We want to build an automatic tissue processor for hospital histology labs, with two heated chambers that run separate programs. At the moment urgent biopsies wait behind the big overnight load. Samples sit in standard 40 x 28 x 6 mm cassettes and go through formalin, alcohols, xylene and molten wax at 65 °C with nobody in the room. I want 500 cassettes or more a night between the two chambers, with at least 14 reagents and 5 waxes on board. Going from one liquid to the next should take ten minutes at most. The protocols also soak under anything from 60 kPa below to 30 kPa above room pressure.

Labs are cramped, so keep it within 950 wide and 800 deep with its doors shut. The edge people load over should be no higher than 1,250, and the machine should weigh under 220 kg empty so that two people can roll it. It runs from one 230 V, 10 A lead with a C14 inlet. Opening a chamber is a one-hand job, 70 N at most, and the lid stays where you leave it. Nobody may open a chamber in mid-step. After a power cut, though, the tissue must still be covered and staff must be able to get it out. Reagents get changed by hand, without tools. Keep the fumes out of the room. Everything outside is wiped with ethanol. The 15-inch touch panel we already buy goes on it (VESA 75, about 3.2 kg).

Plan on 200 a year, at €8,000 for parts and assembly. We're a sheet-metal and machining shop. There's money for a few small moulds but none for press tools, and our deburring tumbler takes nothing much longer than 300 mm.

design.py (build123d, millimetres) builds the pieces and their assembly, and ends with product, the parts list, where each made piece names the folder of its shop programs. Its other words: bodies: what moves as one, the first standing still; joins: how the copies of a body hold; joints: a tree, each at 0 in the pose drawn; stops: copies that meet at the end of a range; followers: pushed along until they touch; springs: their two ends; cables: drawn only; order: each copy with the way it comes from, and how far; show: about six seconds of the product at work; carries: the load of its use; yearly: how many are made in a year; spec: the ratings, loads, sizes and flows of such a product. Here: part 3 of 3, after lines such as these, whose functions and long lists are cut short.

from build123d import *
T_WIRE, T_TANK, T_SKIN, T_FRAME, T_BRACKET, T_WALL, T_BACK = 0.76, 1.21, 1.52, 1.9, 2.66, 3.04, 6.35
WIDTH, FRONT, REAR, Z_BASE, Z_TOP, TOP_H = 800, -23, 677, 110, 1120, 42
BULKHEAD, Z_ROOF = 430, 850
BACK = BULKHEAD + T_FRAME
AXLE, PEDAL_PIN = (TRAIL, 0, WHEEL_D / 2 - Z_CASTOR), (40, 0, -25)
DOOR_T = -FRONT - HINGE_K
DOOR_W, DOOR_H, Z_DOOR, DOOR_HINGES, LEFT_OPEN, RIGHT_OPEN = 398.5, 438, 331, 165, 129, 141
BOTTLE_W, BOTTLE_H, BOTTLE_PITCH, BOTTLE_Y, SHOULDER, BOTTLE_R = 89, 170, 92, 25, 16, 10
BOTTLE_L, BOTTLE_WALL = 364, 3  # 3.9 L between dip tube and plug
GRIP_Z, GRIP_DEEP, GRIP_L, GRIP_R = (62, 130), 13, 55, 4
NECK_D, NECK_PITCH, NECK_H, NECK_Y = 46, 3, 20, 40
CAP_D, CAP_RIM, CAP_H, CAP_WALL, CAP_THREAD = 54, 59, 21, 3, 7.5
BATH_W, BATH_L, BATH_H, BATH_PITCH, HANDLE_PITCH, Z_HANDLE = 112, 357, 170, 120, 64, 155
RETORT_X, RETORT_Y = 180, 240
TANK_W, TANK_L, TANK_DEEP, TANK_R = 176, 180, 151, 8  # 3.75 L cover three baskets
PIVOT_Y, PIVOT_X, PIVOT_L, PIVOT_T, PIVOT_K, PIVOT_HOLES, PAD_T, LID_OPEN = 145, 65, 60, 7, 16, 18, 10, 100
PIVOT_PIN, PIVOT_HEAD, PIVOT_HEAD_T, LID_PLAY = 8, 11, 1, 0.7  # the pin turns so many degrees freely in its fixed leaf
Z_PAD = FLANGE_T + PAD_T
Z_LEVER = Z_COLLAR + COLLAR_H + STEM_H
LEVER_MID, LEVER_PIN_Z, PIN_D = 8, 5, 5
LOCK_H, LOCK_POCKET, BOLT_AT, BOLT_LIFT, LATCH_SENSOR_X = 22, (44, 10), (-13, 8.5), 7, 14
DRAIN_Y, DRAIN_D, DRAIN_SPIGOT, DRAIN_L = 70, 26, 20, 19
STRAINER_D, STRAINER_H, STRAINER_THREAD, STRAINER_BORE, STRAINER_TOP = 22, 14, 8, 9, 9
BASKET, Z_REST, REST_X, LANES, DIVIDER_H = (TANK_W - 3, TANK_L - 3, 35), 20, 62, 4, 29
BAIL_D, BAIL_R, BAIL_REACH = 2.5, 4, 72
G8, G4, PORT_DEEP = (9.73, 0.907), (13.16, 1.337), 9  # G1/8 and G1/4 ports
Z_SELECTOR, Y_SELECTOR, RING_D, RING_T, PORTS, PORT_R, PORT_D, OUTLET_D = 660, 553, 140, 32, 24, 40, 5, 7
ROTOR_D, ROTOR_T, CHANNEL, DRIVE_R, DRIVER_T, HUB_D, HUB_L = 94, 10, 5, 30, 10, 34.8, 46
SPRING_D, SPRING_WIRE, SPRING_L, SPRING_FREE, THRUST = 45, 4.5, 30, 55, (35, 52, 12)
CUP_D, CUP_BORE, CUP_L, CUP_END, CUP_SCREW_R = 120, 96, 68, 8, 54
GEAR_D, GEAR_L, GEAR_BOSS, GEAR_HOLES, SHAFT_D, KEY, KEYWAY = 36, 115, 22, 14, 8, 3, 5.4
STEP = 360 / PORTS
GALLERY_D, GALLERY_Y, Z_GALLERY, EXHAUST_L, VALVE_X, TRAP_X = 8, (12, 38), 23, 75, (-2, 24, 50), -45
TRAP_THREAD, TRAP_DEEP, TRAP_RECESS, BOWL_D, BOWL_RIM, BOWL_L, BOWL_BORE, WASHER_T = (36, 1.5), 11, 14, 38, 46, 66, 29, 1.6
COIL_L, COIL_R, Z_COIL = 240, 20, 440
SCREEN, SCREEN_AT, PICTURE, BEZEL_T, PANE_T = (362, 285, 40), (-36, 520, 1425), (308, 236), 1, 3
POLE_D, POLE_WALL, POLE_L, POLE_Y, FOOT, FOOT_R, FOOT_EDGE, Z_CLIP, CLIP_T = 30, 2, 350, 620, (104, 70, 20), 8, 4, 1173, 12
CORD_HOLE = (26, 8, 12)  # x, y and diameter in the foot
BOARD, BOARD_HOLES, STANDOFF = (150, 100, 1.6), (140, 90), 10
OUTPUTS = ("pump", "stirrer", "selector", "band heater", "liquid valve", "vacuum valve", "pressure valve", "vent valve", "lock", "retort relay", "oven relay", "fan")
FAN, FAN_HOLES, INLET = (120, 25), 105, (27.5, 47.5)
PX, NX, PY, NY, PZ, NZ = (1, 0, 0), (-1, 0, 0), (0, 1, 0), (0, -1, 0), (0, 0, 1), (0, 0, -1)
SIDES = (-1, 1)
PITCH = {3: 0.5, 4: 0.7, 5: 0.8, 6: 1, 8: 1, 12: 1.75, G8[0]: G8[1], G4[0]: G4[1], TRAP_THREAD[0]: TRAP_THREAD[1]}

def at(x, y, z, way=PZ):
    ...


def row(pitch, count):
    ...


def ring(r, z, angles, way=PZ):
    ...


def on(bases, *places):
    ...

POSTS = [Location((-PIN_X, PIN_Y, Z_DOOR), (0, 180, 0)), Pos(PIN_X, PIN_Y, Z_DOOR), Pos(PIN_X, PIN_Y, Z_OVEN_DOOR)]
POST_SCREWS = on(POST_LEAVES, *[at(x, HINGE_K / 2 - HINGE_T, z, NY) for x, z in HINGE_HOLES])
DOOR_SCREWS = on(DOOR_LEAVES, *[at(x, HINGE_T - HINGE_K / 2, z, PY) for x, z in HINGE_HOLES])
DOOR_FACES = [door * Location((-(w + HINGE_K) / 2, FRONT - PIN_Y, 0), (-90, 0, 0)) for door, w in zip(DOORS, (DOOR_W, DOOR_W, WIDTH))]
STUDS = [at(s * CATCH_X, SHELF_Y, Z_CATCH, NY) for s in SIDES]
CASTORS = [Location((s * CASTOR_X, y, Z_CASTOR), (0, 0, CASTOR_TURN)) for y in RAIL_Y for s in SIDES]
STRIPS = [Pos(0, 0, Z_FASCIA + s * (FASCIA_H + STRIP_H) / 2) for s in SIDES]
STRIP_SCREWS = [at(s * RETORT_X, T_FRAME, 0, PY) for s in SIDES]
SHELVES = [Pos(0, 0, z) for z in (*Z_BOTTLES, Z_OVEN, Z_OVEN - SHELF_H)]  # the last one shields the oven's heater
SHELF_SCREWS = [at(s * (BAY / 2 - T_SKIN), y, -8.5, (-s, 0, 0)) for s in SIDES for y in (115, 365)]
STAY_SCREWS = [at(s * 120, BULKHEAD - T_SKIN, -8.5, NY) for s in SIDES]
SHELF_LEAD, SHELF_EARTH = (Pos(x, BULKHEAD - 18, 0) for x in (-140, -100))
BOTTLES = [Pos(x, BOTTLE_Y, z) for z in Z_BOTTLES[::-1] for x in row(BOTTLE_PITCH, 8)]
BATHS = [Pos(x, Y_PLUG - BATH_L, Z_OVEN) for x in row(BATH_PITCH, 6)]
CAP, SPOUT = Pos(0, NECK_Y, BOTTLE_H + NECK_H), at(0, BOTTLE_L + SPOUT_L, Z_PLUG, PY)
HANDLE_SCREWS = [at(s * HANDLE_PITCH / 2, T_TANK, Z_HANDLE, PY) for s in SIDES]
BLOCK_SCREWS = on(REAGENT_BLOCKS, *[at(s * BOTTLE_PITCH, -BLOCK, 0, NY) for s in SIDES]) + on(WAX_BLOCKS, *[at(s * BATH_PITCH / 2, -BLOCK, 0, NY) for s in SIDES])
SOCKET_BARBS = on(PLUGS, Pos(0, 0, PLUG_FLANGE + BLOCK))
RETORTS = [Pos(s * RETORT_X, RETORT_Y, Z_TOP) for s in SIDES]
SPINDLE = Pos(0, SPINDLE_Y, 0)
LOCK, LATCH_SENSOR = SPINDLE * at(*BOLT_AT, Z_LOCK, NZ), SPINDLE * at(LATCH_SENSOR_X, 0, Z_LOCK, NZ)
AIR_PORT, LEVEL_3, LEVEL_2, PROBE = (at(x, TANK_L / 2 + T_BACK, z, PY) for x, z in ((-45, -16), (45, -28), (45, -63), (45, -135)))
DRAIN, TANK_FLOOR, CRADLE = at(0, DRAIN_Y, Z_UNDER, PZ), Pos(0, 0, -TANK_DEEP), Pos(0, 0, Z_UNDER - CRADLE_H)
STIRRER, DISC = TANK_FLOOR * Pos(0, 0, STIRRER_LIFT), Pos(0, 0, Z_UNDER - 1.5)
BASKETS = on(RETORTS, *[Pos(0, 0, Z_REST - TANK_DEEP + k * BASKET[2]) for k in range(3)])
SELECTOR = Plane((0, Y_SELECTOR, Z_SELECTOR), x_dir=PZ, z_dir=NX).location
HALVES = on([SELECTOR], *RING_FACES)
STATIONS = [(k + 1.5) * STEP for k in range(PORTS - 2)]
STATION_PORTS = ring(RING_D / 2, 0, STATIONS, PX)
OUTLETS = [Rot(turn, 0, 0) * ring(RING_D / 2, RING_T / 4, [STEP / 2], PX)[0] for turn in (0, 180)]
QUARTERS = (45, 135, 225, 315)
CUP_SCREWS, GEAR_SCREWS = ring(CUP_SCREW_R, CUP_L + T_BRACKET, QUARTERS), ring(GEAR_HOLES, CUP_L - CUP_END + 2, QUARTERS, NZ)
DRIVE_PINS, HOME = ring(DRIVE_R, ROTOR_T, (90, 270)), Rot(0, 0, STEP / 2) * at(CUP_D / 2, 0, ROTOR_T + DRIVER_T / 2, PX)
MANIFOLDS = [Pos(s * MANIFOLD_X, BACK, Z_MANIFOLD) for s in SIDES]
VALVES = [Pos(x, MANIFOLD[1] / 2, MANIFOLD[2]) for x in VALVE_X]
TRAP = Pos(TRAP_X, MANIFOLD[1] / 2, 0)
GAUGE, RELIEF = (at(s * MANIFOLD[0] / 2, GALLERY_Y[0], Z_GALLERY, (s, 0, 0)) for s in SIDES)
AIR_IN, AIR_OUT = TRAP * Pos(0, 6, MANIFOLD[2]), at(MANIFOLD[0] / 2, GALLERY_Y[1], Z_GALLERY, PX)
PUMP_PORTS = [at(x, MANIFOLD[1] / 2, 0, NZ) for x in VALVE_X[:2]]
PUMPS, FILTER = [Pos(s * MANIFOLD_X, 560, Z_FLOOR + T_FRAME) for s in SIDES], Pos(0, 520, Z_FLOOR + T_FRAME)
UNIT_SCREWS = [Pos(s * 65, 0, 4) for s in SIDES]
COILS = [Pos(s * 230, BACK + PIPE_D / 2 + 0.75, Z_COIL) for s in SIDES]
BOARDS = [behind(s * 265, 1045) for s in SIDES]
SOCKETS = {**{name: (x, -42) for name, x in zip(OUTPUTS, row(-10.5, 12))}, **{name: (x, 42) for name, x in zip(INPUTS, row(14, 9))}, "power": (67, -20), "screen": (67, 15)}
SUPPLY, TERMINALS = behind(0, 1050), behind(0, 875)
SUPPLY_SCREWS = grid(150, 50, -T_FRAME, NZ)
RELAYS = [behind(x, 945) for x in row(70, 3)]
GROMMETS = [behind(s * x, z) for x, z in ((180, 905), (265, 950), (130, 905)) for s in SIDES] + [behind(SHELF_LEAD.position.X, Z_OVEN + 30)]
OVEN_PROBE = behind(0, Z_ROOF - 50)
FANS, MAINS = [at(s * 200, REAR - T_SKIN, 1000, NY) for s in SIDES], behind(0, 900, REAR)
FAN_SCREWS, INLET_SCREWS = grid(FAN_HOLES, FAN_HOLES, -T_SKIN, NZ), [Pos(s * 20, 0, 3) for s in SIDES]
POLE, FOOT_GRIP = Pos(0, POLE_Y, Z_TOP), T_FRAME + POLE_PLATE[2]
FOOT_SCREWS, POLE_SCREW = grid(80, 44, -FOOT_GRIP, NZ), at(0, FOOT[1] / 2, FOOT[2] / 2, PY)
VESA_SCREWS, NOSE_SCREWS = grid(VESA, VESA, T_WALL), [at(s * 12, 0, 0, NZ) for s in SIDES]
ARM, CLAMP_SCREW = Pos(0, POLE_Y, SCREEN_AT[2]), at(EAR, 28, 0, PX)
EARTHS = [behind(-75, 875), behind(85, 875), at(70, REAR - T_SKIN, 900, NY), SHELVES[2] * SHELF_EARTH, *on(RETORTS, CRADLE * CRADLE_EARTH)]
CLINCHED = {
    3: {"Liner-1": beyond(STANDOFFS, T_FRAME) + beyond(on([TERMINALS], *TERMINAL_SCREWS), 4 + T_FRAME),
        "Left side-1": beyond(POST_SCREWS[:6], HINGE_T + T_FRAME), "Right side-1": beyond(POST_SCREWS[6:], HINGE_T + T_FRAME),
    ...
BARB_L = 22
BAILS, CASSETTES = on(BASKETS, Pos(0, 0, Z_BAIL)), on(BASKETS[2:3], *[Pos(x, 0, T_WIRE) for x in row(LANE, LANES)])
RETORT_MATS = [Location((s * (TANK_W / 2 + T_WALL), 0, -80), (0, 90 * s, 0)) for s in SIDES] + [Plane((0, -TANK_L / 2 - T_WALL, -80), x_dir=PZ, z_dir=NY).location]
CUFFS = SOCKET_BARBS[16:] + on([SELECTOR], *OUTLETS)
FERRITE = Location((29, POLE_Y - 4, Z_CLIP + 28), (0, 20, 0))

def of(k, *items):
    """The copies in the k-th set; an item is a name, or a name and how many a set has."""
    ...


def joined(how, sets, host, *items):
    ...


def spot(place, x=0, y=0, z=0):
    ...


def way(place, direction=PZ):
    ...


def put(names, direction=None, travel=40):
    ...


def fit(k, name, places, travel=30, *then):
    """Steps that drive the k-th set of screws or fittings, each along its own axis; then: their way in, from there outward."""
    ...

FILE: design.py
def group(name, direction, travel, *steps):
    moves = {"path": direction} if travel is None else {"from": direction, "travel": travel}
    return [{"group": name, "steps": sum(steps, [])}, {"put": ["@" + name], **moves}]


NUTS = [(f"M{d} clinch nut-{k}", *nut) for d, hosts in CLINCHED.items() for k, nut in enumerate([(host, place) for host in hosts for place in hosts[host]], 1)]


def nutted(host):
    """Steps that lay a sheet down and press its nuts in."""
    lots = {}
    for copy, sheet, place in NUTS:
        if sheet == host:
            lots.setdefault(tuple(way(place)), []).append(copy)
    return put([host]) + [step for direction, names in lots.items() for step in put(names, direction, 6)]


def put_sheet(host, direction, travel=40, *more):
    return group(f"{host} with nuts", direction, travel, nutted(host), *more)


def earth(k, travel=20):
    return [step for copy in of(k, "Earth ring terminal", "Earth lock washer", "Earth screw") for step in put([copy], way(EARTHS[k - 1]), travel)]


def hang_shelf(k):
    way_in = 30, [0, 0, -20], [0, -WAY_IN, 0]
    return fit(k + 1, "Shelf screw", SHELF_SCREWS, *way_in) + fit(k, "Stay screw", STAY_SCREWS, *way_in)


def hinge(name, parent, place, direction=PZ, limits=None, **more):
    return {"name": name, "type": "hinge", "on": parent, "moves": name, "at": spot(place), "axis": way(place, direction), **({"range": limits} if limits else {}), **more}


def slide(name, parent, place, direction, travel, **more):
    return {**hinge(name, parent, place, direction, [0, travel], **more), "type": "slide"}


def screw(name, parent, place, pitch, degrees, after):
    return {**hinge(name, parent, place, PZ, [0, degrees], comes_out=True, after=after), "type": "screw", "pitch": pitch}


def thread(male, d, places, length, top=0):
    pitch = PITCH.get(d, 1)
    return [{"male": male, "d": d, "pitch": pitch, "from": spot(p, z=top), "to": spot(p, z=top - length)} for p in places]


def made(material, finish, *names, **more):
    return {name: {"folder": name.lower().replace(" ", "_"), "material": material, "finish": finish, **more} for name in names}


def standard(size, *names):
    return {name: {"bought": size, "finish": "stainless steel"} for name in names}


def unit(what, material, finish, grams, *names, **more):
    return {name: {"bought": what, "material": material, "finish": finish, "grams": grams, **more} for name in names}


WAY_IN = BULKHEAD + 20
WHITE, STEEL, BLACK, HERE = "#f1f1ee paint", "stainless steel", "black plastic", [Pos()]
PORT = thread(True, G8[0], HERE, 7)
M8X1 = thread(True, 8, HERE, 12)
NECK_THREAD = {"male": True, "d": NECK_D, "pitch": NECK_PITCH, "from": spot(CAP), "to": spot(CAP, z=-CAP_THREAD - 2)}
CAP_THREADS = {"male": False, "d": NECK_D, "pitch": NECK_PITCH, "from": [0, 0, -CAP_THREAD], "to": [0, 0, 0]}
CASTOR, BUTT, HARD_PIN = "swivel castor 75 x 32, polyurethane, M12 x 15 stem, brake, 150 kg", "stainless butt hinge 50 x 40 x 2", "hardened stainless dowel pin ISO 8734"
TORQUE, PANEL_PC = f"stainless torque hinge 60 x 60, 5 N m, for M6, 2000 N, with stop at 100 degrees, free play {LID_PLAY} degrees", "15-inch touch panel computer 24 V 25 W, RS-485, VESA 75"
STIR, GEAR = "brushless motor 24 V 15 W, 120 rpm, driver built in", "planetary gear motor 36 mm, 24 V 12 W, 20 rpm, 3 N m, encoder, keyed shaft"
LOCKS, FAN_120, BALLS = "shot-bolt solenoid 24 V 4 W, continuous, spring return, hardened bolt 8, stroke 7, 1500 N across", "axial fan 120 x 120 x 25, 24 V 4 W, 135 m3/h, with finger guard", "ball thrust race 35 x 52 x 12"
# Castor stems, set screws, motor screws, solenoids and proximity switches go in with thread locker.
pieces = {
    **made("steel DC01", WHITE, "Left side", "Right side", "Liner", "Oven roof", "Front plate", "Rear floor", "Worktop", "Fascia", "Rear panel", "Door", "Door liner", "Oven door", "Oven door liner"),
    **made("mild steel S235", WHITE, "Castor rail", "Pole plate"),
    **made("steel DC01", "black paint", "VESA plate"),
    **made("aluminium 6063-T6", "#1f97cf paint", "Trim strip"),
    **unit("toughened glass pane 340 x 366 x 4, blue, corners R5, edges ground", "glass", "#1670d0 clear", 1245, "Window"),
    **made("foam", "grey foam", "Insulation", "Door insulation"),
    **made("stainless steel 304", STEEL, "Base", "Shelf", "Guide rod", "Wax bath", "Bath side", "Motor cradle", "Hinge pad", "Spindle", "Selector bracket"),
    **made("stainless steel 304", "polished stainless steel", "Lever", "Lever stem", "Pole"),
    **made("stainless steel 430", STEEL, "Catch stud"), **made("stainless steel 420", STEEL, "Keeper"),
    **made("stainless steel 316", STEEL, "Retort flange", "Retort wall", "Retort front", "Retort back", "Rest rod", "Stirrer pin", "Bath plug", "Dip pipe",
           "Basket", "Divider", "Basket cover", "Port ring", "Condenser"),
    **made("stainless steel 316", STEEL, "Drain boss", threads=thread(False, G4[0], HERE, T_WALL + DRAIN_L, T_WALL)),
    **made("stainless steel 316", STEEL, "Strainer", threads=thread(True, G4[0], HERE, STRAINER_THREAD - 2, -2)),
    **made("stainless steel 316", STEEL, "Bail", flexible=True),
    **made("stainless steel 304", STEEL, "Selector spring"),
    **made("aluminium 6061-T6", "nickel", "Lid"),
    **made("aluminium 6061-T6", "anodised aluminium", "Magnet disc", "Driver", "Selector housing", "Lock block"),
    **made("aluminium 6061-T6", "anodised aluminium", "Manifold", threads=thread(False, TRAP_THREAD[0], [TRAP], TRAP_DEEP, TRAP_DEEP)),
    **made("PVDF", "white plastic", "Trap bowl", threads=thread(True, TRAP_THREAD[0], HERE, 7, 9.5)),
    **made("aluminium 6061-T6", "black anodised aluminium", "Pole foot", "Screen arm"),
    **made("HDPE", "#dcdcd4 plastic", "Bottle", threads=[NECK_THREAD]),
    **made("HDPE", "#dcdcd4 plastic", "Bottle plug"),
    **made("PP", "#e6e4dc plastic", "Bottle cap", threads=[CAP_THREADS]),
    **made("PVDF", "white plastic", "Reagent socket block", "Wax socket block", "Stirrer"),
    **made("PTFE", "white plastic", "Selector disc"),
    **made("acetal (POM)", BLACK, "Cable clip"),
    **made("rubber FKM", "black rubber", "Lid gasket"),
    **made("FR4", "green", "Control board"),
    **standard("ISO7380 M4x8", "Panel screw", "Shelf screw", "Stay screw", "Handle screw", "Bracket screw", "Floor screw", "Clip screw", "Relay screw", "VESA screw"),
    **standard("ISO7380 M4x10", "Strip screw", "Fan screw"), **standard("ISO7380 M4x16", "Foot screw"), **standard("ISO7380 M4x5", "Supply screw"), **standard("ISO7380 M4x6", "Earth screw"),
    **standard("ISO7380 M3x6", "Board screw"), **standard("ISO7380 M3x8", "Terminal screw"), **standard("ISO10642 M3x8", "Inlet screw"),
    **standard("ISO10642 M3x6", "Post screw", "Door screw"), **standard("ISO10642 M3x10", "Magnet screw"),
    **standard("ISO10642 M4x12", "Arm screw"), **standard("ISO10642 M4x16", "Flange screw"),
    **standard("ISO10642 M6x14", "Lid screw"), **standard("ISO10642 M6x25", "Pad screw"),
    **standard("ISO4762 M3x12", "Gearbox screw"), **standard("ISO4762 M3x25", "Valve screw"), **standard("ISO4762 M4x10", "Motor screw"),
    **standard("ISO4762 M4x35", "Block screw"), **standard("ISO4762 M4x55", "Manifold screw"), **standard("ISO4762 M5x40", "Keeper screw"),
    **standard("ISO4762 M5x80", "Housing screw"), **standard("ISO4762 M6x25", "Clamp screw"),
    **standard("ISO4026 M4x10", "Disc set screw"), **standard("ISO4026 M8x16", "Pole set screw"), **standard("ISO4032 M4", "Stud nut"),
    **standard("ISO2338 5x24", "Lever pin"), **standard("ISO2338 5x14", "Drive pin"), **standard("CLINCH M3", "M3 clinch nut"), **standard("CLINCH M4", "M4 clinch nut"),
    **unit(f"{HARD_PIN} 5 x 16", "stainless steel 420", STEEL, 2.5, "Stop pin"), **unit(f"{HARD_PIN} 5 x 32", "stainless steel 420", STEEL, 5, "Cross pin"),
    **unit(f"{HARD_PIN} 8 x 35", "stainless steel 420", STEEL, 14, "Catch pin"),
    **unit(CASTOR, "zinc steel", "zinc steel", 90, "Castor head", threads=thread(True, 12, HERE, 15, 15)),
    **unit(CASTOR, "steel", "black paint", 230, "Castor fork"), **unit(CASTOR, "TPU", "black rubber", 140, "Castor wheel"), **unit(CASTOR, "PA6", "dark grey plastic", 20, "Castor pedal"),
    **unit(BUTT, "stainless steel 304", "#8a8680 stainless steel", 20, "Hinge post leaf", "Hinge door leaf"),
    **unit(TORQUE, "stainless steel 304", STEEL, 102.5, "Torque hinge fixed leaf", "Torque hinge moving leaf"), **unit(TORQUE, "stainless steel 304", STEEL, 25, "Torque hinge pin"),
    **unit("countersunk pot magnet 14 x 6, 45 N", "neodymium magnet", "nickel", 6, "Door magnet"),
    **unit("PTFE-coated samarium-cobalt magnet 12 x 10", "samarium-cobalt magnet", "white plastic", 8, "Stirrer magnet"), **standard("MAGNET 12x6", "Drive magnet"),
    **unit("HDPE tube 8 x 6", "HDPE", "white plastic", 4, "Dip tube", flexible=True),
    **unit("O-ring 12.6 x 2, FKM", "rubber FKM", "black rubber", 0.3, "O-ring"),
    **unit("phenolic bow handle, 64 centres, M4 inserts", "bakelite", BLACK, 20, "Bath handle", threads=thread(False, 4, HANDLE_SCREWS, 10, -T_TANK)),
    **unit("316 hose barb G1/8 for 8 x 6 hose, with seal", "stainless steel 316", STEEL, 10, "Socket barb", "Retort barb", "Selector barb", "Manifold barb", threads=PORT),
    **unit("2/2 solenoid valve 24 V 8 W, normally closed, 316 and FFKM, 5 mm seat, G1/4", "stainless steel 316", STEEL, 280, "Liquid valve", threads=thread(True, G4[0], HERE, 9, 9)),
    **unit("3/2 flange solenoid valve 24 V 3 W, FKM", "PPS-GF40", BLACK, 70, "Air valve"),
    **unit("2/2 flange solenoid valve 24 V 3 W, normally open, FKM", "PPS-GF40", BLACK, 70, "Vent valve"),
    **unit("relief valve G1/8, opens at 0.45 bar", "stainless steel 316", STEEL, 25, "Relief valve", threads=PORT),
    **unit("pressure transducer G1/8, -1 to 1 bar, 5 V", "stainless steel 316", STEEL, 50, "Pressure transducer", threads=PORT),
    **unit("optical level sensor G1/8, glass prism, 5 V", "stainless steel 316", STEEL, 25, "Level sensor", "Overflow sensor", threads=PORT),
    **unit("NTC 10k temperature probe G1/8", "stainless steel 316", STEEL, 20, "Temperature probe", threads=PORT),
    **unit("NTC 10k temperature probe M8", "stainless steel 316", STEEL, 15, "Oven temperature probe", threads=M8X1), **standard("ISO4035 M8x1", "Probe nut"),
    **unit("inductive proximity switch M8, range 4 mm, 24 V, NPN", "stainless steel 303", STEEL, 15, "Latch sensor", "Home sensor", threads=M8X1),
    **unit("self-adhesive silicone heater mat 230 V 150 W with thermostat and thermal fuse", "silicone", "#c8502a rubber", 50, "Retort heater mat"),
    **unit("self-adhesive silicone heater mat 230 V 400 W with thermostat and thermal fuse", "silicone", "#c8502a rubber", 450, "Oven heater mat"),
    **unit("self-adhesive silicone band heater 24 V 30 W, self-limiting at 70 C", "silicone", "#c8502a rubber", 30, "Band heater"),
    **unit("self-adhesive silicone band heater 24 V 10 W, self-limiting at 70 C", "silicone", "#c8502a rubber", 4, "Drain heater"),
    **unit("heated PTFE hose 8 x 6, 24 V 6 W, self-limiting at 70 C", "stainless steel 304", STEEL, 8, "Heated hose cuff"),
    **unit(STIR, "aluminium", "black paint", 450, "Stirrer motor"), **unit(STIR, "steel", "steel", 15, "Stirrer motor shaft"),
    **unit(GEAR, "steel", "zinc steel", 480, "Selector motor", threads=thread(False, 3, ring(GEAR_HOLES, 0, QUARTERS, NZ), 8)), **unit(GEAR, "steel", "steel", 15, "Selector motor shaft"),
    **unit(LOCKS, "steel", "zinc steel", 85, "Lock solenoid", threads=[thread(True, 12, HERE, 12)[0] | {"pitch": 1}]), **unit(LOCKS, "stainless steel 420", STEEL, 18, "Lock bolt"),
    **unit(BALLS, "bearing steel 100Cr6", "steel", 40, "Thrust bearing shaft washer", "Thrust bearing housing washer"),
    **unit("PTFE-lined stainless flanged bush 14 x 16 x 12, flange 22", "stainless steel 316", "steel", 5, "Spindle bush"),
    **unit("FKM flat gasket 36 x 45 x 2", "rubber FKM", "black rubber", 2, "Trap washer"),
    **unit("diaphragm air pump 24 V 20 W, 10 L/min, -0.8 to 1 bar, PTFE head, on rubber mounts", "aluminium", "grey paint", 1100, "Air pump"),
    **unit("filter canister, activated carbon impregnated for formaldehyde, with condensate sump", "PP", "grey plastic", 600, "Carbon filter"),
    **unit("P-clip 8 mm, M4", "stainless steel 304", STEEL, 2.5, "Pipe clip", flexible=True),
    **unit("silicone grommet 30 x 24", "silicone", "black rubber", 3, "Grommet", flexible=True),
    **unit("silicone grommet 10 x 7", "silicone", "black rubber", 0.5, "Lead grommet", flexible=True),
    **unit("brass board pillar M3 x 10, male and female", "brass", "brass", 2, "Standoff", threads=thread(True, 3, HERE, 6) + thread(False, 3, HERE, 7, STANDOFF)),
    **unit("enclosed power supply 24 V 350 W, 14.6 A, 215 x 115 x 30", "aluminium", "aluminium", 760, "Power supply", threads=thread(False, 4, SUPPLY_SCREWS, 4, -T_FRAME)),
    **unit("solid state relay 230 V 25 A, 24 V control, with terminal cover", "PBT-GF30 V0", BLACK, 100, "Solid state relay"),
    **unit("covered terminal block 450 V 24 A, two linked groups of three poles", "PA6 V0", "white plastic", 30, "Terminal strip"),
    **unit("ring terminal M4, 1.5 mm2", "copper", "tin", 0.9, "Earth ring terminal"), **unit("toothed lock washer M4", "stainless steel 304", STEEL, 0.14, "Earth lock washer"),
    **unit("mains inlet socket IEC C14, 250 V 10 A, with two-pole switch and fuse T10A", "PA6 V0", BLACK, 35, "Mains inlet"),
    **unit(FAN_120, "PBT-GF30 V0", BLACK, 100, "Fan frame", threads=thread(False, 4, FAN_SCREWS, 10, -T_SKIN)), **unit(FAN_120, "PBT-GF30 V0", "dark grey plastic", 70, "Fan rotor"),
    **unit("clip-on ferrite sleeve for a 4 mm cable", "ferrite", BLACK, 8, "Ferrite"), **unit("ribbed end plug for tube 30 x 2", "LDPE", BLACK, 2.3, "Pole cap", flexible=True),
    **unit(PANEL_PC, "aluminium", "#e8e8e8 paint", 2600, "Screen housing", threads=thread(False, 4, VESA_SCREWS, 8, -T_WALL)),
    **unit(PANEL_PC, "PC", BLACK, 30, "Screen bezel"), **unit(PANEL_PC, "glass", "#c2c2c2 plastic", 580, "Screen display"),
    **unit("histology cassette 40 x 28 x 6", "acetal (POM)", "#f0b0c0 plastic", 2, "Cassette", prop=True),
}

bodies, joints, stops, followers = {"frame": ["Liner-1"]}, [], [], []
joins = [
    *[[f"{name}-1", "Liner-1", "weld"] for name in ("Left side", "Right side", "Oven roof", "Front plate", "Rear floor", "Castor rail")],  # TIG stitches
    *[[name, side, "weld"] for side in ("Left side-1", "Right side-1") for name in ("Worktop-1", "Castor rail-1", "Castor rail-2")],
    ["Castor rail-2", "Rear floor-1", "weld"], ["Pole plate-1", "Worktop-1", "weld"], ["Fascia-1", "Front plate-1", "weld"], ["Oven door liner-1", "Oven door-1", "weld"],
    *[[rod_, host, "weld"] for k, host in enumerate(("Base-1", "Shelf-1", "Shelf-2"), 1) for rod_ in of(k, ("Guide rod", 7))],
    ["Insulation-1", "Shelf-3", "glue"], ["Insulation-2", "Oven roof-1", "glue"], ["Door insulation-1", "Oven door-1", "glue"],
    ["Oven heater mat-1", "Shelf-2", "glue"], ["Lead grommet-1", "Shelf-2", "snap"], *joined("snap", 1, "Liner", ("Grommet", len(GROMMETS))),
    *joined("weld", 2, "Door", "Door liner"), *joined("glue", 2, "Door", "Window"),
    *joined("weld", 16, "Bottle", "Bottle plug"), *joined("weld", 16, "Bottle plug", "Dip tube"),  # hot-plate and socket welds
    *joined("weld", 6, "Wax bath", ("Bath side", 2), "Bath plug"), *joined("weld", 6, "Bath plug", "Dip pipe"),
    *joined("weld", 2, "Retort wall", "Retort flange", "Retort front", "Retort back", "Drain boss", "Stirrer pin", "Motor cradle"),
    *joined("weld", 2, "Retort flange", "Retort front", "Retort back"), *joined("weld", 2, "Retort back", ("Rest rod", 2)), *joined("weld", 2, "Retort front", ("Rest rod", 2)),
    *[[mat, host, "glue"] for k in (1, 2) for mat, host in zip(of(k, ("Retort heater mat", 3)), of(k, "Retort wall", "Retort wall", "Retort front"))],
    *joined("glue", 2, "Selector housing", "Band heater"), *joined("glue", 2, "Drain boss", "Drain heater"),
    *[[f"Heated hose cuff-{k}", barb_, "crimp"] for k, barb_ in enumerate(of(1, ("Socket barb", 22))[16:] + of(12, ("Selector barb", 2)), 1)],
    *joined("press", 2, "Stirrer", ("Stirrer magnet", 2)), *joined("glue", 2, "Magnet disc", ("Drive magnet", 2)),
    *joined("press", 2, "Lid", "Lid gasket", "Spindle bush", ("Stop pin", 2)), *joined("press", 2, "Spindle", "Lever pin", "Cross pin", "Catch pin"),
    *joined("weld", 6, "Basket", ("Divider", LANES - 1)), *joined("press", 2, "Driver", ("Drive pin", 2)),
    *joined("clamp", 2, "Condenser", ("Pipe clip", 2)), ["Cable clip-1", "Pole-1", "snap"], ["Pole cap-1", "Pole-1", "press"],
    *joined("glue", 1, "Screen housing", "Screen bezel", "Screen display"),
    *[[copy, host, "press"] for copy, host, _ in NUTS],  # the sheet flows into the nut's undercut
    *[[cassette, "Basket-3", "rests"] for cassette in of(1, ("Cassette", LANES))],
]
order = [
    *nutted("Liner-1"), *put(["Castor rail-1"], NZ), *put_sheet("Rear floor-1", PY), *put(["Castor rail-2"], NZ), *put(["Oven roof-1"], NY, WAY_IN),
    *put(["Front plate-1"], NY), *put_sheet("Left side-1", NX), *put_sheet("Right side-1", PX), *put(["Fascia-1"], NY), *put_sheet("Worktop-1", PZ, 60, put(["Pole plate-1"], NZ)),
    *put(of(1, ("Trim strip", 2)), NY), *fit(1, "Strip screw", on(STRIPS, *STRIP_SCREWS), 120, [0, 0, 200]), *put(["Insulation-2"], NZ),
    *group("base", NY, WAY_IN, put(["Base-1"]), put(of(1, ("Guide rod", 7)), PZ), fit(1, "Catch stud", STUDS), put(of(1, ("Stud nut", 2)), PY, 12)), *fit(1, "Shelf screw", SHELF_SCREWS),
]

for k, castor in enumerate(CASTORS, 1):
    bodies |= {f"swivel {k}": of(k, "Castor fork"), f"wheel {k}": of(k, "Castor wheel"), f"brake {k}": of(k, "Castor pedal")}
    joints += [hinge(f"swivel {k}", "frame", castor), hinge(f"wheel {k}", f"swivel {k}", castor * Pos(*AXLE), PY),
               hinge(f"brake {k}", f"swivel {k}", castor * Pos(*PEDAL_PIN), PY, [0, 11], holds_by=of(k, "Castor pedal", "Castor fork"))]
    order += put(of(k, "Castor head", "Castor fork", "Castor wheel", "Castor pedal"), NZ)

FROM_REAR = [[0, 60, 0], [0, 0, -60], [0, 230, 0]]  # under the worktop's edge
order += [
    *group("shelf", NY, WAY_IN, put(["Shelf-1"]), put(of(2, ("Guide rod", 7)), PZ)), *hang_shelf(1),
    *group("oven floor", NY, WAY_IN, nutted("Shelf-2"), earth(4), put(of(3, ("Guide rod", 7)), PZ), put(["Oven heater mat-1"], NZ), put(["Lead grommet-1"], PZ)), *hang_shelf(2),
    *group("heat shield", [[0, 0, -20], [0, -WAY_IN, 0]], None, put(["Shelf-3"]), put(["Insulation-1"], PZ)), *hang_shelf(3),
    *put(of(1, ("Reagent socket block", 4), ("Wax socket block", 2)), NY, WAY_IN), *fit(1, "Block screw", BLOCK_SCREWS, 50), *fit(1, "Socket barb", SOCKET_BARBS),
    *fit(1, "Heated hose cuff", CUFFS[:6]),
    {"put": of(1, ("Grommet", len(GROMMETS)), "Oven temperature probe", "Power supply", ("Solid state relay", 3), "Terminal strip", ("Standoff", 8)), "path": FROM_REAR},
    *fit(1, "Supply screw", on([SUPPLY], *SUPPLY_SCREWS), 100, [0, 0, 10], [-RETORT_X, 0, 0], [0, 0, 150]), *put(["Probe nut-1"], NY, WAY_IN),
    *earth(1, 280), *earth(2, 280), {"put": of(1, ("Relay screw", 6), ("Terminal screw", 2), ("Control board", 2)), "path": FROM_REAR}, {"put": of(1, ("Board screw", 8)), "path": FROM_REAR},
    {"put": of(1, ("Air pump", 2), "Carbon filter"), "path": [[0, 0, 30], [0, 240, 0]]}, *fit(1, "Floor screw", on(PUMPS + [FILTER], *UNIT_SCREWS), 150, [0, 200, 0]),
]

selector_steps = [put(["Port ring-1"]), fit(1, "Selector barb", on([SELECTOR], *STATION_PORTS, *OUTLETS)), fit(4, "Heated hose cuff", CUFFS[6:])]
for k, (side, retort, half, manifold) in enumerate(zip(("left", "right"), RETORTS, HALVES, MANIFOLDS), 1):
    lid, lever, out, spindle = f"{side} lid", f"{side} lever", way(half), retort * SPINDLE
    rise, pivot = f"{side} lid rise", retort * Pos(0, PIVOT_Y, Z_PAD + PIVOT_K / 2)
    inward = [-v for v in out]
    bodies |= {
        rise: of(k, ("Torque hinge pin", 2)),
        lid: of(k, "Lid", "Lid gasket", "Spindle bush", ("Stop pin", 2), ("Torque hinge moving leaf", 2), ("Lid screw", 4)),
        lever: of(k, "Spindle", "Lever stem", "Lever", "Lever pin", "Cross pin", "Catch pin"),
        f"{side} lock": of(k, "Lock bolt"),
        f"{side} stirrer drive": of(k, "Stirrer motor shaft", "Magnet disc", ("Drive magnet", 2), "Disc set screw"),
        f"{side} stirrer": of(k, "Stirrer", ("Stirrer magnet", 2)),
        f"{side} selector": of(k, "Selector motor shaft", "Driver", "Selector disc", ("Drive pin", 2), "Selector spring", "Thrust bearing shaft washer"),
        f"{side} fan": of(k, "Fan rotor"),
    }
    joints += [
        hinge(rise, "frame", pivot, NX, [0, LID_PLAY]),
        hinge(lid, rise, pivot, NX, [0, LID_OPEN], after={lever: 90}, holds_by=of(2 * k, "Torque hinge pin", "Torque hinge moving leaf")),
        hinge(lever, lid, spindle, NZ, [0, 90], holds_by=of(k, "Catch pin", "Keeper")),
        slide(f"{side} lock", "frame", retort * LOCK, NZ, BOLT_LIFT),
        hinge(f"{side} stirrer drive", "frame", retort * CRADLE), hinge(f"{side} stirrer", "frame", retort * STIRRER, lifts_off=True),  # magnets couple these two through the floor
        hinge(f"{side} selector", "frame", half), hinge(f"{side} fan", "frame", FANS[k - 1]),
    ]
    stops += [{"joint": lever, "at": angle, "between": [f"Cross pin-{k}", pin]} for angle, pin in zip((0, 90), of(k, ("Stop pin", 2)))]
    followers.append({"joint": rise, "between": of(k, "Catch pin", "Keeper"), "toward": 1})  # the gasket lifts the lid until the catch pin bears on its ramps
    selector_steps += [
        put(of(k, "Selector disc"), out), group(f"{side} driver", out, 40, put(of(k, "Driver")), put(of(k, ("Drive pin", 2)), inward)), put(of(k, "Selector spring"), out, 50),
        put(of(k, "Thrust bearing shaft washer", "Thrust bearing housing washer"), out),
        group(f"{side} housing", out, 80, put(of(k, "Selector housing")), put(of(k, "Selector motor", "Selector motor shaft"), out), fit(k, "Gearbox screw", on([half], *GEAR_SCREWS)),
              put(of(k, "Band heater"), inward, 70), fit(k, "Home sensor", [half * HOME])),
        put(of(k, "Selector bracket"), out, 130), fit(k, "Housing screw", on([half], *CUP_SCREWS), 90),
    ]
    order += [
        *group(f"{side} condenser", PY, 40, put(of(k, "Condenser")), put(of(k, ("Pipe clip", 2)), NY)), *put(of(k, ("Clip screw", 2)), PY),
        *group(f"{side} air", PY, 280, put(of(k, "Manifold")), put(of(k, ("Air valve", 2), "Vent valve"), PZ), put(of(k, ("Valve screw", 6)), PZ),
               fit(k, "Manifold barb", on([manifold], AIR_IN, AIR_OUT, *PUMP_PORTS)), put(of(k, "Pressure transducer"), NX), put(of(k, "Relief valve"), PX),
               put(of(k, "Trap washer"), NZ), put(of(k, "Trap bowl"), NZ), put(of(k, "Overflow sensor"), NZ)), *put(of(k, ("Manifold screw", 2)), PY, 70),
        *group(f"{side} retort", PZ, 270, put(of(k, "Retort wall")), put(of(k, "Stirrer pin"), PZ), put(of(k, "Drain boss"), NZ), put_sheet(f"Motor cradle-{k}", NZ), put(of(k, "Retort back"), PY),
               put(of(k, ("Rest rod", 2)), NY), put(of(k, "Retort front"), NY), put(of(k, "Retort flange"), PZ), fit(k, "Retort heater mat", on([retort], *RETORT_MATS)),
               put(of(k, "Keeper"), NZ), put(of(k, "Lock block"), NZ), put(of(k, ("Keeper screw", 2)), NZ, 50), put(of(k, "Lock solenoid", "Lock bolt", "Latch sensor"), NZ),
               earth(4 + k), put(of(k, "Drain heater"), NZ), put(of(k, "Retort barb", ("Level sensor", 2), "Temperature probe"), PY), put(of(k, "Liquid valve"), NZ),
               group(f"{side} stirrer drive", NZ, 40, put(of(k, "Stirrer motor", "Stirrer motor shaft")), put(of(k, "Magnet disc"), PZ), put(of(k, ("Drive magnet", 2)), PZ), put(of(k, "Disc set screw"), PY)),
               put(of(k, ("Motor screw", 4)), NZ), put(of(k, "Strainer"), PZ, 170),
               group(f"{side} stirrer", PZ, 170, put(of(k, "Stirrer")), put(of(k, ("Stirrer magnet", 2)), PZ))),
        *put(of(k, ("Flange screw", 6)), PZ),
    ]
order += [*group("selector", PY, 280, *selector_steps), *put(of(1, ("Bracket screw", 4)), PY)]

LIFT, UNSCREW = 170, 1620
for k, (side, retort) in enumerate(zip(("left", "right"), RETORTS), 1):
    reached = {f"{side} lever": 90, f"{side} lid": LID_OPEN}
    bodies |= {f"{side} cover": of(k, "Basket cover"), f"{side} strainer": of(k, "Strainer")}
    joints.append(slide(f"{side} cover", "frame", retort, PZ, LIFT, comes_out=True, holds_by="hand", after=reached))
    reached, loading = reached | {f"{side} cover": LIFT}, put(of(k, "Basket cover"), PZ, LIFT)
    for j in range(3 * k, 3 * k - 3, -1):
        cassettes = of(1, ("Cassette", LANES)) if j == 3 else []
        bodies |= {f"basket {j}": of(j, "Basket", ("Divider", LANES - 1)) + cassettes, f"bail {j}": of(j, "Bail")}
        joints += [slide(f"basket {j}", "frame", BASKETS[j - 1], PZ, LIFT, comes_out=True, holds_by="hand", after=reached),
                   hinge(f"bail {j}", f"basket {j}", BAILS[j - 1], NX, [0, 180], slack=True, holds_by="hand", after=reached)]
        reached = reached | {f"basket {j}": LIFT}
        loading = group(f"basket {j}", PZ, LIFT, put(of(j, "Basket")), put(of(j, ("Divider", LANES - 1)) + cassettes, PZ), put(of(j, "Bail"), PZ)) + loading
    joints.append(screw(f"{side} strainer", "frame", retort * DRAIN, G4[1], UNSCREW, reached))
    order += [
        *loading, {"group": f"{side} spindle", "steps": put(of(k, "Spindle")) + put(of(k, "Cross pin", "Catch pin"), PX)},
        {"put": [f"@{side} spindle"], "turn": {"at": spot(retort * SPINDLE), "axis": NZ, "angle": 90}, "from": PZ, "travel": 40}, *put(of(k, ("Hinge pad", 2)), PZ),
        *group(f"{side} lid", PZ, 90, put(of(k, "Lid")), put(of(k, "Spindle bush"), PZ), put(of(k, ("Stop pin", 2), "Lid gasket"), NZ),
               *[put(of(j, "Torque hinge fixed leaf", "Torque hinge moving leaf", "Torque hinge pin"), PZ) for j in (2 * k - 1, 2 * k)], put(of(k, ("Lid screw", 4)), PZ)),
        *put(of(k, ("Pad screw", 4), "Lever stem"), PZ, 50), *put(of(k, "Lever"), PZ), *put(of(k, "Lever pin"), PY),
    ]

bodies["screen"] = of(1, "Screen arm", "Clamp screw", "VESA plate", ("Arm screw", 2), ("VESA screw", 4), "Screen housing", "Screen bezel", "Screen display")
joints.append(slide("screen", "frame", ARM, PZ, 60, holds_by=["Screen arm-1", "Pole-1"], comes_out=True))  # with its clamp slack it also swivels, as far as its cords let it
joints[-1]["range"][0] = Z_TOP + SCREEN[1] / 2 - SCREEN_AT[2]  # down to the worktop
order += [
    *put(["Pole foot-1"], PZ), *fit(1, "Foot screw", on([POLE], *FOOT_SCREWS), 60, [0, 100, 0]), *put(["Pole-1"], PZ), *put(["Pole set screw-1"], PY), *put(["Cable clip-1"], [0.5, 0.866, 0]), *put(["Ferrite-1"], PX),
    *group("screen", PZ, 200, put(["Screen arm-1"]), put(["VESA plate-1"], NY), put(of(1, ("Arm screw", 2)), NY), put(of(1, "Screen housing", "Screen bezel", "Screen display"), NY), put(of(1, ("VESA screw", 4)), PY)),
    *put(["Clamp screw-1"], PX), *put(["Pole cap-1"], PZ),
    *group("rear panel", PY, 60, nutted("Rear panel-1"), earth(3), *[put(of(k, "Fan frame", "Fan rotor"), NY) for k in (1, 2)], put(of(1, ("Fan screw", 8), "Mains inlet"), PY), put(of(1, ("Inlet screw", 2)), PY)),
    *put(of(1, ("Panel screw", 6)), PY),
]

for k, bottle in enumerate(BOTTLES, 1):
    bodies[f"bottle {k}"] = of(k, "Bottle", "Bottle plug", "Dip tube", "O-ring") + of(k, "Bottle cap") * (k != 4)
    joints.append(slide(f"bottle {k}", "frame", bottle, NY, BULKHEAD, comes_out=True))
    # The dip tube is welded to the plug first, and fed through the spout with it
    order += group(f"bottle {k}", NY, WAY_IN, put(of(k, "Bottle")), put(of(k, "Bottle plug"), PY), [{"put": of(k, "Dip tube"), "in_place": "threaded"}], put(of(k, "O-ring"), PY), put(of(k, "Bottle cap"), PZ))
bodies["cap"] = ["Bottle cap-4"]
joints.append(screw("cap", "bottle 4", BOTTLES[3] * CAP, NECK_PITCH, 900, {"bottle 4": 150}))
for k, bath in enumerate(BATHS, 1):
    bodies[f"bath {k}"] = of(k, "Wax bath", ("Bath side", 2), "Bath plug", "Dip pipe", "Bath handle", ("Handle screw", 2)) + of(16 + k, "O-ring")
    joints.append(slide(f"bath {k}", "frame", bath, NY, BULKHEAD, comes_out=True, after={"oven door": 110}))
    order += group(f"bath {k}", NY, WAY_IN, put(of(k, "Wax bath")), put(of(k, "Bath plug"), PY), put(of(k, "Dip pipe"), NY), put([f"Bath side-{2 * k - 1}"], NX), put([f"Bath side-{2 * k}"], PX),
                   put(of(k, "Bath handle"), NY), put(of(k, ("Handle screw", 2)), PY), put(of(16 + k, "O-ring"), PY))

for k, (name, opened, swing, face) in enumerate(zip(("left door", "right door", "oven door"), (LEFT_OPEN, RIGHT_OPEN, 0), (196, 196, 185), DOOR_FACES), 1):
    skin, liner_, pane = of(k, "Door", "Door liner", "Window") if k < 3 else of(1, "Oven door", "Oven door liner", "Door insulation")
    bodies[name] = [skin, liner_, pane] + of(k, ("Hinge door leaf", 2), ("Door screw", 6), "Door magnet", "Magnet screw") + [nut for nut, host, _ in NUTS if host in (skin, liner_)]
    joints.append(hinge(name, "frame", POSTS[k - 1], PZ, [-opened, swing - opened], holds_by="hand"))
    stops += [{"joint": name, "at": -opened, "between": of(k, "Door magnet", "Catch stud")}] * (k < 3)
    door_screws, post_screws = DOOR_SCREWS[6 * k - 6:6 * k], POST_SCREWS[6 * k - 6:6 * k]
    order += [*group(name, NY, 60, nutted(skin), put_sheet(liner_, way(face)), put([pane], way(face)), put(of(k, "Door magnet"), way(face)), put(of(k, "Magnet screw"), way(face)),
                     *[put(of(j, "Hinge post leaf", "Hinge door leaf"), way(door_screws[0])) for j in (2 * k - 1, 2 * k)], fit(k, "Door screw", door_screws, 10)),
              *fit(k, "Post screw", post_screws, 10)]

def cable(d, finish, start, end, *via):
    """From one fitting or terminal to another, by way of some points."""
    points = [Vector(p) for p in (spot(start), *via, spot(end))]
    ways = [way(start), *[(b - a).normalized() for a, b in zip(points, points[2:])], way(end, NZ)]
    return [{"d": d, "finish": finish, "through": [["frame", [round(v, 2) for v in p], [round(v, 3) for v in w]] for p, w in zip(points, ways)]}]


def hose(start, end, *via, finish="white plastic"):
    return cable(9, finish, start, end, spot(start, z=12), *via, spot(end, z=12))


def lead(start, end, *via, d=4, finish=BLACK):
    return cable(d, finish, start, end, spot(start, z=15), *via, spot(end, z=12))


def tip(place, length=BARB_L):
    return place * Pos(0, 0, length)


def through(grommet):
    """From the rear bay forward."""
    return [spot(grommet, z=z) for z in (22, 8, -10, -20)]


def socket(board, name):
    return board * Pos(*SOCKETS[name], STANDOFF + BOARD[2])


HEATED, BROWN, BLUE, GREEN = "#c8502a rubber", "brown plastic", "blue plastic", "green plastic"  # the wax lines are trace-heated
cables = []
by_station = [19, 20, 21, 8, 9, 10, 11, 0, 1, 2, 3, 4, 5, 6, 7, 12, 13, 14, 15, 16, 17, 18]
for angle, port, k in zip(STATIONS, on([SELECTOR], *STATION_PORTS), by_station):
    x, y, z = spot(SOCKET_BARBS[k])
    lane, leave = (1 if x > 0 else -1) * (20 + abs(x) / 8), 180 if k < 16 else 360 * (angle > 180)
    bow = [spot(SELECTOR * Rot(0, 0, angle + (leave - angle) * n / 4), 116, 0, -lane) for n in (1, 2, 3) if abs(leave - angle) > 30]
    drop = (x, Y_SELECTOR - 30, z + 35)
    cables += hose(tip(port), tip(SOCKET_BARBS[k]), *bow, drop, finish="white plastic" if k < 16 else HEATED)

LIVE, NEUTRAL = ([TERMINALS * Pos(x, 0, 16) for x in row(11, 6)[n:n + 3]] for n in (0, 3))
SUPPLY_POLES = [SUPPLY * Pos(99, y, 17) for y in row(9.5, 9)]  # L, N, earth, three minus, three plus
LUGS = on(EARTHS, at(14, 0, 1.8, PX))
for x, end, finish in ((-7, LIVE[0], BROWN), (7, NEUTRAL[0], BLUE), (0, LUGS[0], GREEN)):
    cables += lead(MAINS * at(x, -13, -24, NZ), end, (8 * x - 30, Y_SELECTOR, 865), d=2.8, finish=finish)
for start, end, finish in zip((LIVE[0], NEUTRAL[0], LUGS[0]), SUPPLY_POLES, (BROWN, BLUE, GREEN)):
    cables += lead(start, end, (-105, BACK + 45, 930), d=2.8, finish=finish)
for relay in RELAYS:
    cables += lead(LIVE[1], relay * Pos(-12.7, -22, 23), d=2.8, finish=BROWN)


def bond(lug, *via):
    return cable(2.8, GREEN, LUGS[1], lug, spot(EARTHS[1], 24, 0, 8), spot(EARTHS[1], 28, 0, 35), *via, spot(lug, z=12))


def heater(relay, mat, *via):
    return lead(relay * Pos(12.7, -22, 23), mat, *via, d=2.5, finish=BROWN) + lead(NEUTRAL[1], mat * Pos(0, 4, 0), *via, d=2.5, finish=BLUE)


x, y, z = spot(SHELVES[2] * SHELF_LEAD)
cables += heater(RELAYS[1], at(x, BULKHEAD / 2 + 165, z - 2.3, PY), (x / 2, BACK + 55, 860), (x, BACK + 50, 700), *through(GROMMETS[6])[:3], (x, y, z + 14), (x, y, z + 3), (x, y, z - 4))
cables += bond(LUGS[2], (60, Y_SELECTOR, 840)) + bond(LUGS[3], (x, BACK + 50, 700), *through(GROMMETS[6])[:3], (x + 50, y, z + 25))
for pole, finish, z in ((8, "red plastic", 12), (5, BLACK, 17)):  # to the heating of the wax lines and drains
    cables += [line for cuff in CUFFS for line in lead(SUPPLY_POLES[pole], cuff * at(6, 0, z, PX), (-60, BACK + 65, 950), (-30, BACK + 65, 800), d=2, finish=finish)]
    for k, retort in enumerate(RETORTS):
        cables += lead(SUPPLY_POLES[pole], retort * DRAIN * at(0, DRAIN_D / 2 + 2, 4 - z, PY), (SIDES[k] * 150, BACK + 60, 970), *through(GROMMETS[k]), d=2, finish=finish)
for k, (s, board, retort, half, manifold, pump, coil) in enumerate(zip(SIDES, BOARDS, RETORTS, HALVES, MANIFOLDS, PUMPS, COILS)):
    x, hose_way, signal_way, mains_way = s * RETORT_X, through(GROMMETS[k]), through(GROMMETS[2 + k]), through(GROMMETS[4 + k])
    trap, outside = spot(manifold * AIR_IN, z=110), s * (RETORT_X + 125)
    cables += [
        *hose(tip(SELECTOR * OUTLETS[k]), retort * DRAIN * at(0, 36, -DRAIN_L - 13, PY), (x / 2, Y_SELECTOR, 830), (x, BACK + 65, 895), *hose_way, finish=HEATED),
        *hose(tip(manifold * AIR_IN), tip(retort * AIR_PORT), (trap[0], BACK + 70, 800), *hose_way, (x - 45, 392, 960), (x - 45, 395, 1080)),
        *[line for port, dx in zip(PUMP_PORTS, (-36, -10)) for line in hose(tip(manifold * port), pump * Pos(dx, 0, 108), spot(manifold * port, 0, 0, 60), spot(pump, dx, 0, 330))],
        *hose(tip(manifold * AIR_OUT), coil * at(COIL_L / 2, 0, 0, PX), spot(manifold, 105, 70, -60), spot(coil, COIL_L / 2 + 25, 30, 25)),
        *hose(coil * at(-COIL_L / 2, 0, -4 * COIL_R, NX), FILTER * Pos(s * 30, 0, 128), spot(coil, -COIL_L / 2 - 20, 60, -100), spot(FILTER, s * 45, 0, 190)),
        *[line for t in SIDES for line in heater(RELAYS[2 * k], retort * at(t * (TANK_W / 2 + T_WALL + 1.5), 70, -120, (t, 0, 0)), (s * 110, BACK + 50, 900), *mains_way, (x + t * 60, 380, 915), (x + t * 110, 350, 960))],
        *heater(RELAYS[2 * k], retort * at(s * 70, -TANK_L / 2 - T_WALL - 1.5, -120, NY), (s * 110, BACK + 50, 900), *mains_way, (x + s * 60, 370, 890), (x + s * 80, 140, 930)),
        *bond(LUGS[4 + k], (s * 110, BACK + 50, 890), *mains_way, (x + 45, 350, 935)),
        *[line for pole, finish in ((6, "red plastic"), (3, BLACK)) for line in lead(SUPPLY_POLES[pole + k], socket(board, "power"), (s * 140, BACK + 60, 1040), d=2.8, finish=finish)],
    ]
    behind_tank, under_tank, before_tank = [(x + 70, 392, 990)], [(s * 250, 330, 880)], [(outside, 350, 950), (outside, 150, 960)]
    for name, end, via in (
            ("retort probe", tip(retort * PROBE, 24), []), ("low level", tip(retort * LEVEL_2, 24), behind_tank), ("high level", tip(retort * LEVEL_3, 24), behind_tank),
            ("liquid valve", retort * DRAIN * at(s * 17, 0, -DRAIN_L - 45, (s, 0, 0)), under_tank), ("stirrer", retort * CRADLE * at(s * 27, 0, -40, (s, 0, 0)), under_tank),
            ("lock", tip(retort * LOCK, 36), before_tank), ("latch", tip(retort * LATCH_SENSOR, 20), before_tank)):
        cables += lead(socket(board, name), end, (s * 265, BACK + 55, 975), *signal_way, *via)
    trunk = [(s * 265, BACK + 75, 960), (s * 255, BACK + 85, 780)]
    for name, end, via in (
            *[(name, tip(manifold * valve, 52), trunk) for name, valve in zip(OUTPUTS[5:8], VALVES)], ("pressure", tip(manifold * GAUGE, 40), [*trunk, spot(manifold, -125, 50, 80)]),
            ("overflow", manifold * TRAP * at(0, 0, -WASHER_T - BOWL_L - 24, NZ), [*trunk, spot(manifold, TRAP_X, 80, -100)]), ("pump", pump * at(52, 0, 40, PX), [*trunk, spot(pump, 75, -40, 200)]),
            *[(name, half * Pos(dx, 0, CUP_L + GEAR_L), trunk) for name, dx in (("selector", 6), ("encoder", -6))], ("home", tip(half * HOME, 19.7), trunk),
            ("band heater", half * at(CUP_D / 2 + 2, 0, 42, PX), trunk), ("fan", FANS[k] * Pos(0, 57, FAN[1]), [(s * 240, Y_SELECTOR, 1000)]),
            ("retort relay", RELAYS[2 * k] * Pos(0, 22, 23), []), *([("oven relay", RELAYS[1] * Pos(0, 22, 23), []), ("oven probe", tip(OVEN_PROBE, 12), trunk[:1])] if s < 0 else [])):
        cables += lead(socket(board, name), end, *via)
    slack = [spot(FERRITE, z=z) for z in (-9, 0, 9)] if s < 0 else [(24, POLE_Y + 4, Z_CLIP + 40)]
    cables += cable(4, BLACK if s < 0 else "grey plastic", socket(board, "screen"), at(30 + 12 * s, SCREEN_AT[1] + 25, SCREEN_AT[2] - SCREEN[1] / 2, NZ), (s * 150, BACK + 100, 1060),
                    *[spot(POLE, CORD_HOLE[0], CORD_HOLE[1] + 2 * s, z) for z in (-30, -5, FOOT[2] + 2)], *[(23, POLE_Y + 3 * s, Z_CLIP + z) for z in (0, CLIP_T)], *slack)
    cables[-1]["through"][-1][0] = "screen"


def act(name, joint, start, end, grip, place, by, curve):
    return {"act": name, "joint": joint, "from": start, "to": end, "grip": grip, "at": place, "hold": "Liner-1", "by": by, "curve": curve, "source": "worked"}


acts = [
    act("tread castor brake", "brake 1", 0, 11, "Castor pedal-1", spot(CASTORS[0], 76, 0, -35), ["bought latch"], [[0, 10], [7, 80], [11, 20]]),
    act("door", "left door", -LEFT_OPEN, 0, "Door-1", spot(DOOR_FACES[0], 5 - DOOR_W / 2, 0, DOOR_T / 2), ["Door magnet-1"], [[-LEFT_OPEN, 45], [1 - LEFT_OPEN, 2], [0, 0.5]]),
    act("drawer", "bottle 12", 0, BULKHEAD, "Bottle-12", spot(BOTTLES[11], BOTTLE_W / 2 - GRIP_DEEP, 25, sum(GRIP_Z) / 2), [["O-ring-12", "Reagent socket block-3"], ["Bottle-12", "Base-1"]], [[0, 25], [8, 20], [12, 2], [BULKHEAD, 2]]),
    act("screw cap", "cap", 0, 900, "Bottle cap-4", spot(BOTTLES[3] * CAP, CAP_D / 2, 0, -8), [["Bottle cap-4", "Bottle-4"]], [[0, 1200], [20, 100], [900, 30]]),
    act("oven door", "oven door", 0, 110, "Oven door-1", spot(DOOR_FACES[2], 5 - WIDTH / 2, 0, DOOR_T / 2), ["Door magnet-3"], [[0, 47], [0.5, 2], [110, 0.5]]),
    act("pull wax bath", "bath 3", 0, BULKHEAD, "Bath handle-3", spot(BATHS[2], 0, -28, Z_HANDLE), [["O-ring-19", "Wax socket block-1"], ["Wax bath-3", "Shelf-2"]], [[0, 30], [8, 25], [12, 7], [BULKHEAD, 7]]),
    act("lid latch", "left lever", 90, 0, "Lever-1", spot(RETORTS[0] * SPINDLE, 100, 0, Z_LEVER + LEVER_MID), [["Catch pin-1", "Keeper-1"], ["Lid gasket-1", "Retort flange-1"]], [[90, 1], [68, 1], [64, 24], [60, 32], [52, 28], [40, 39], [25, 46], [23, 29], [0, 29]]),
    act("raise lid", "left lid", 0, LID_OPEN, "Lever-1", spot(RETORTS[0] * SPINDLE, 0, 0, Z_LEVER + LEVER_MID), [["Torque hinge pin-1", "Torque hinge moving leaf-1"], "bought friction hinges"], [[0, 55], [50, 48], [LID_OPEN, 32]]),
    act("lift cover", "left cover", 0, LIFT, "Basket cover-1", spot(BASKETS[2], 0, 0, BASKET[2] + T_SKIN), [], [[0, 2.7], [LIFT, 2.7]]),
    act("raise bail", "bail 3", 0, 90, "Bail-3", spot(BAILS[2], 0, -BAIL_REACH), [["Bail-3", "Divider-7"]], [[0, 0.1], [90, 0.02]]),
    act("lift", "basket 3", 0, LIFT, "Bail-3", spot(BAILS[2], 0, -BAIL_REACH), [], [[0, 4], [LIFT, 4]]),
    act("fitting nut", "left strainer", 0, UNSCREW, "Strainer-1", spot(RETORTS[0] * DRAIN, STRAINER_D / 2, 0, T_WALL + 10), [["Strainer-1", "Drain boss-1"]], [[0, 300], [15, 20], [UNSCREW, 10]]),
]
spec = {
    "size": [None, None, SCREEN_AT[2] + SCREEN[1] / 2], "grams": 191000, "volts": 230, "watts": 1700,
    "hot": {name: 70 for name in of(1, ("Retort heater mat", 6), "Oven heater mat", ("Band heater", 2), ("Drain heater", 2), ("Heated hose cuff", 8))},
    "mates": [["VESA plate-1", "VESA 75"]],
    "wetted": of(1, "Retort wall", "Retort front", "Retort back", "Retort flange", "Drain boss", "Strainer", "Stirrer", "Basket", "Port ring", "Selector disc", "Reagent socket block", "Wax bath",
                 "Bottle", "Bottle plug", "Dip tube", "O-ring", "Lid", "Lid gasket"),
    "meets": ["formalin", "ethanol", "xylene", "paraffin"], "range_c": [15, 70], "bar": 0.35, "rpm": 120,  # bottles, their plugs and dip tubes stay under 45 C and meet no paraffin
    "loads": [{"in": "Retort wall-1", "bar": 0.7}],
    "flows": [
        {"of": "xylene", "bar": 0.35, "in": spot(SELECTOR * STATION_PORTS[0], z=BARB_L - 2), "out": spot(SELECTOR * OUTLETS[0], z=BARB_L - 2), "open": {"left selector": STEP}, "shut": {"left selector": 0}, "bore": 4},
        {"of": "xylene", "bar": 0.35, "in": spot(BOTTLES[11], 0, BOTTLE_L / 2, BOTTLE_H / 2), "out": spot(SOCKET_BARBS[11], z=BARB_L - 2), "bore": 4},
    ],
    "acts": acts,
}
running = {f"{side} {name}": 720 for side in ("left", "right") for name in ("stirrer drive", "stirrer", "fan")}
product = {
    "name": "Dual-retort tissue processor",
    "yearly": 200,
    "pieces": pieces, "bodies": bodies, "joins": joins, "joints": joints, "stops": stops, "followers": followers, "order": order, "cables": cables, "spec": spec,
    "springs": [{"copy": f"Selector spring-{k}", "from": [f"{side} selector", spot(half, z=ROTOR_T + DRIVER_T)], "to": [f"{side} selector", spot(half, z=ROTOR_T + DRIVER_T + SPRING_L)]}
                for k, (side, half) in enumerate(zip(("left", "right"), HALVES), 1)],
    "carries": [{"on": ["Shelf-1"], "newtons": 350}, {"on": ["Base-1"], "newtons": 350}, {"on": ["Shelf-2"], "newtons": 250}],
    "show": [
        {"move": {"left lever": 90}, "seconds": 0.5}, {"move": {"left lid": LID_OPEN}, "seconds": 0.8},
        {"move": {"left cover": LIFT, "basket 3": LIFT, "bottle 12": 250}, "seconds": 0.8}, {"move": {"left cover": 0, "basket 3": 0, "bottle 12": 0}, "seconds": 0.8},
        {"move": {"left lid": 0}, "seconds": 0.7}, {"move": {"left lever": 0}, "seconds": 0.4},
        {"move": {"left lock": BOLT_LIFT, "right lock": BOLT_LIFT, "left selector": 4 * STEP, "right selector": 2 * STEP, "left door": -LEFT_OPEN, "right door": -RIGHT_OPEN}, "seconds": 1},
        {"move": running, "seconds": 1.2, "steady": True},
    ],
}
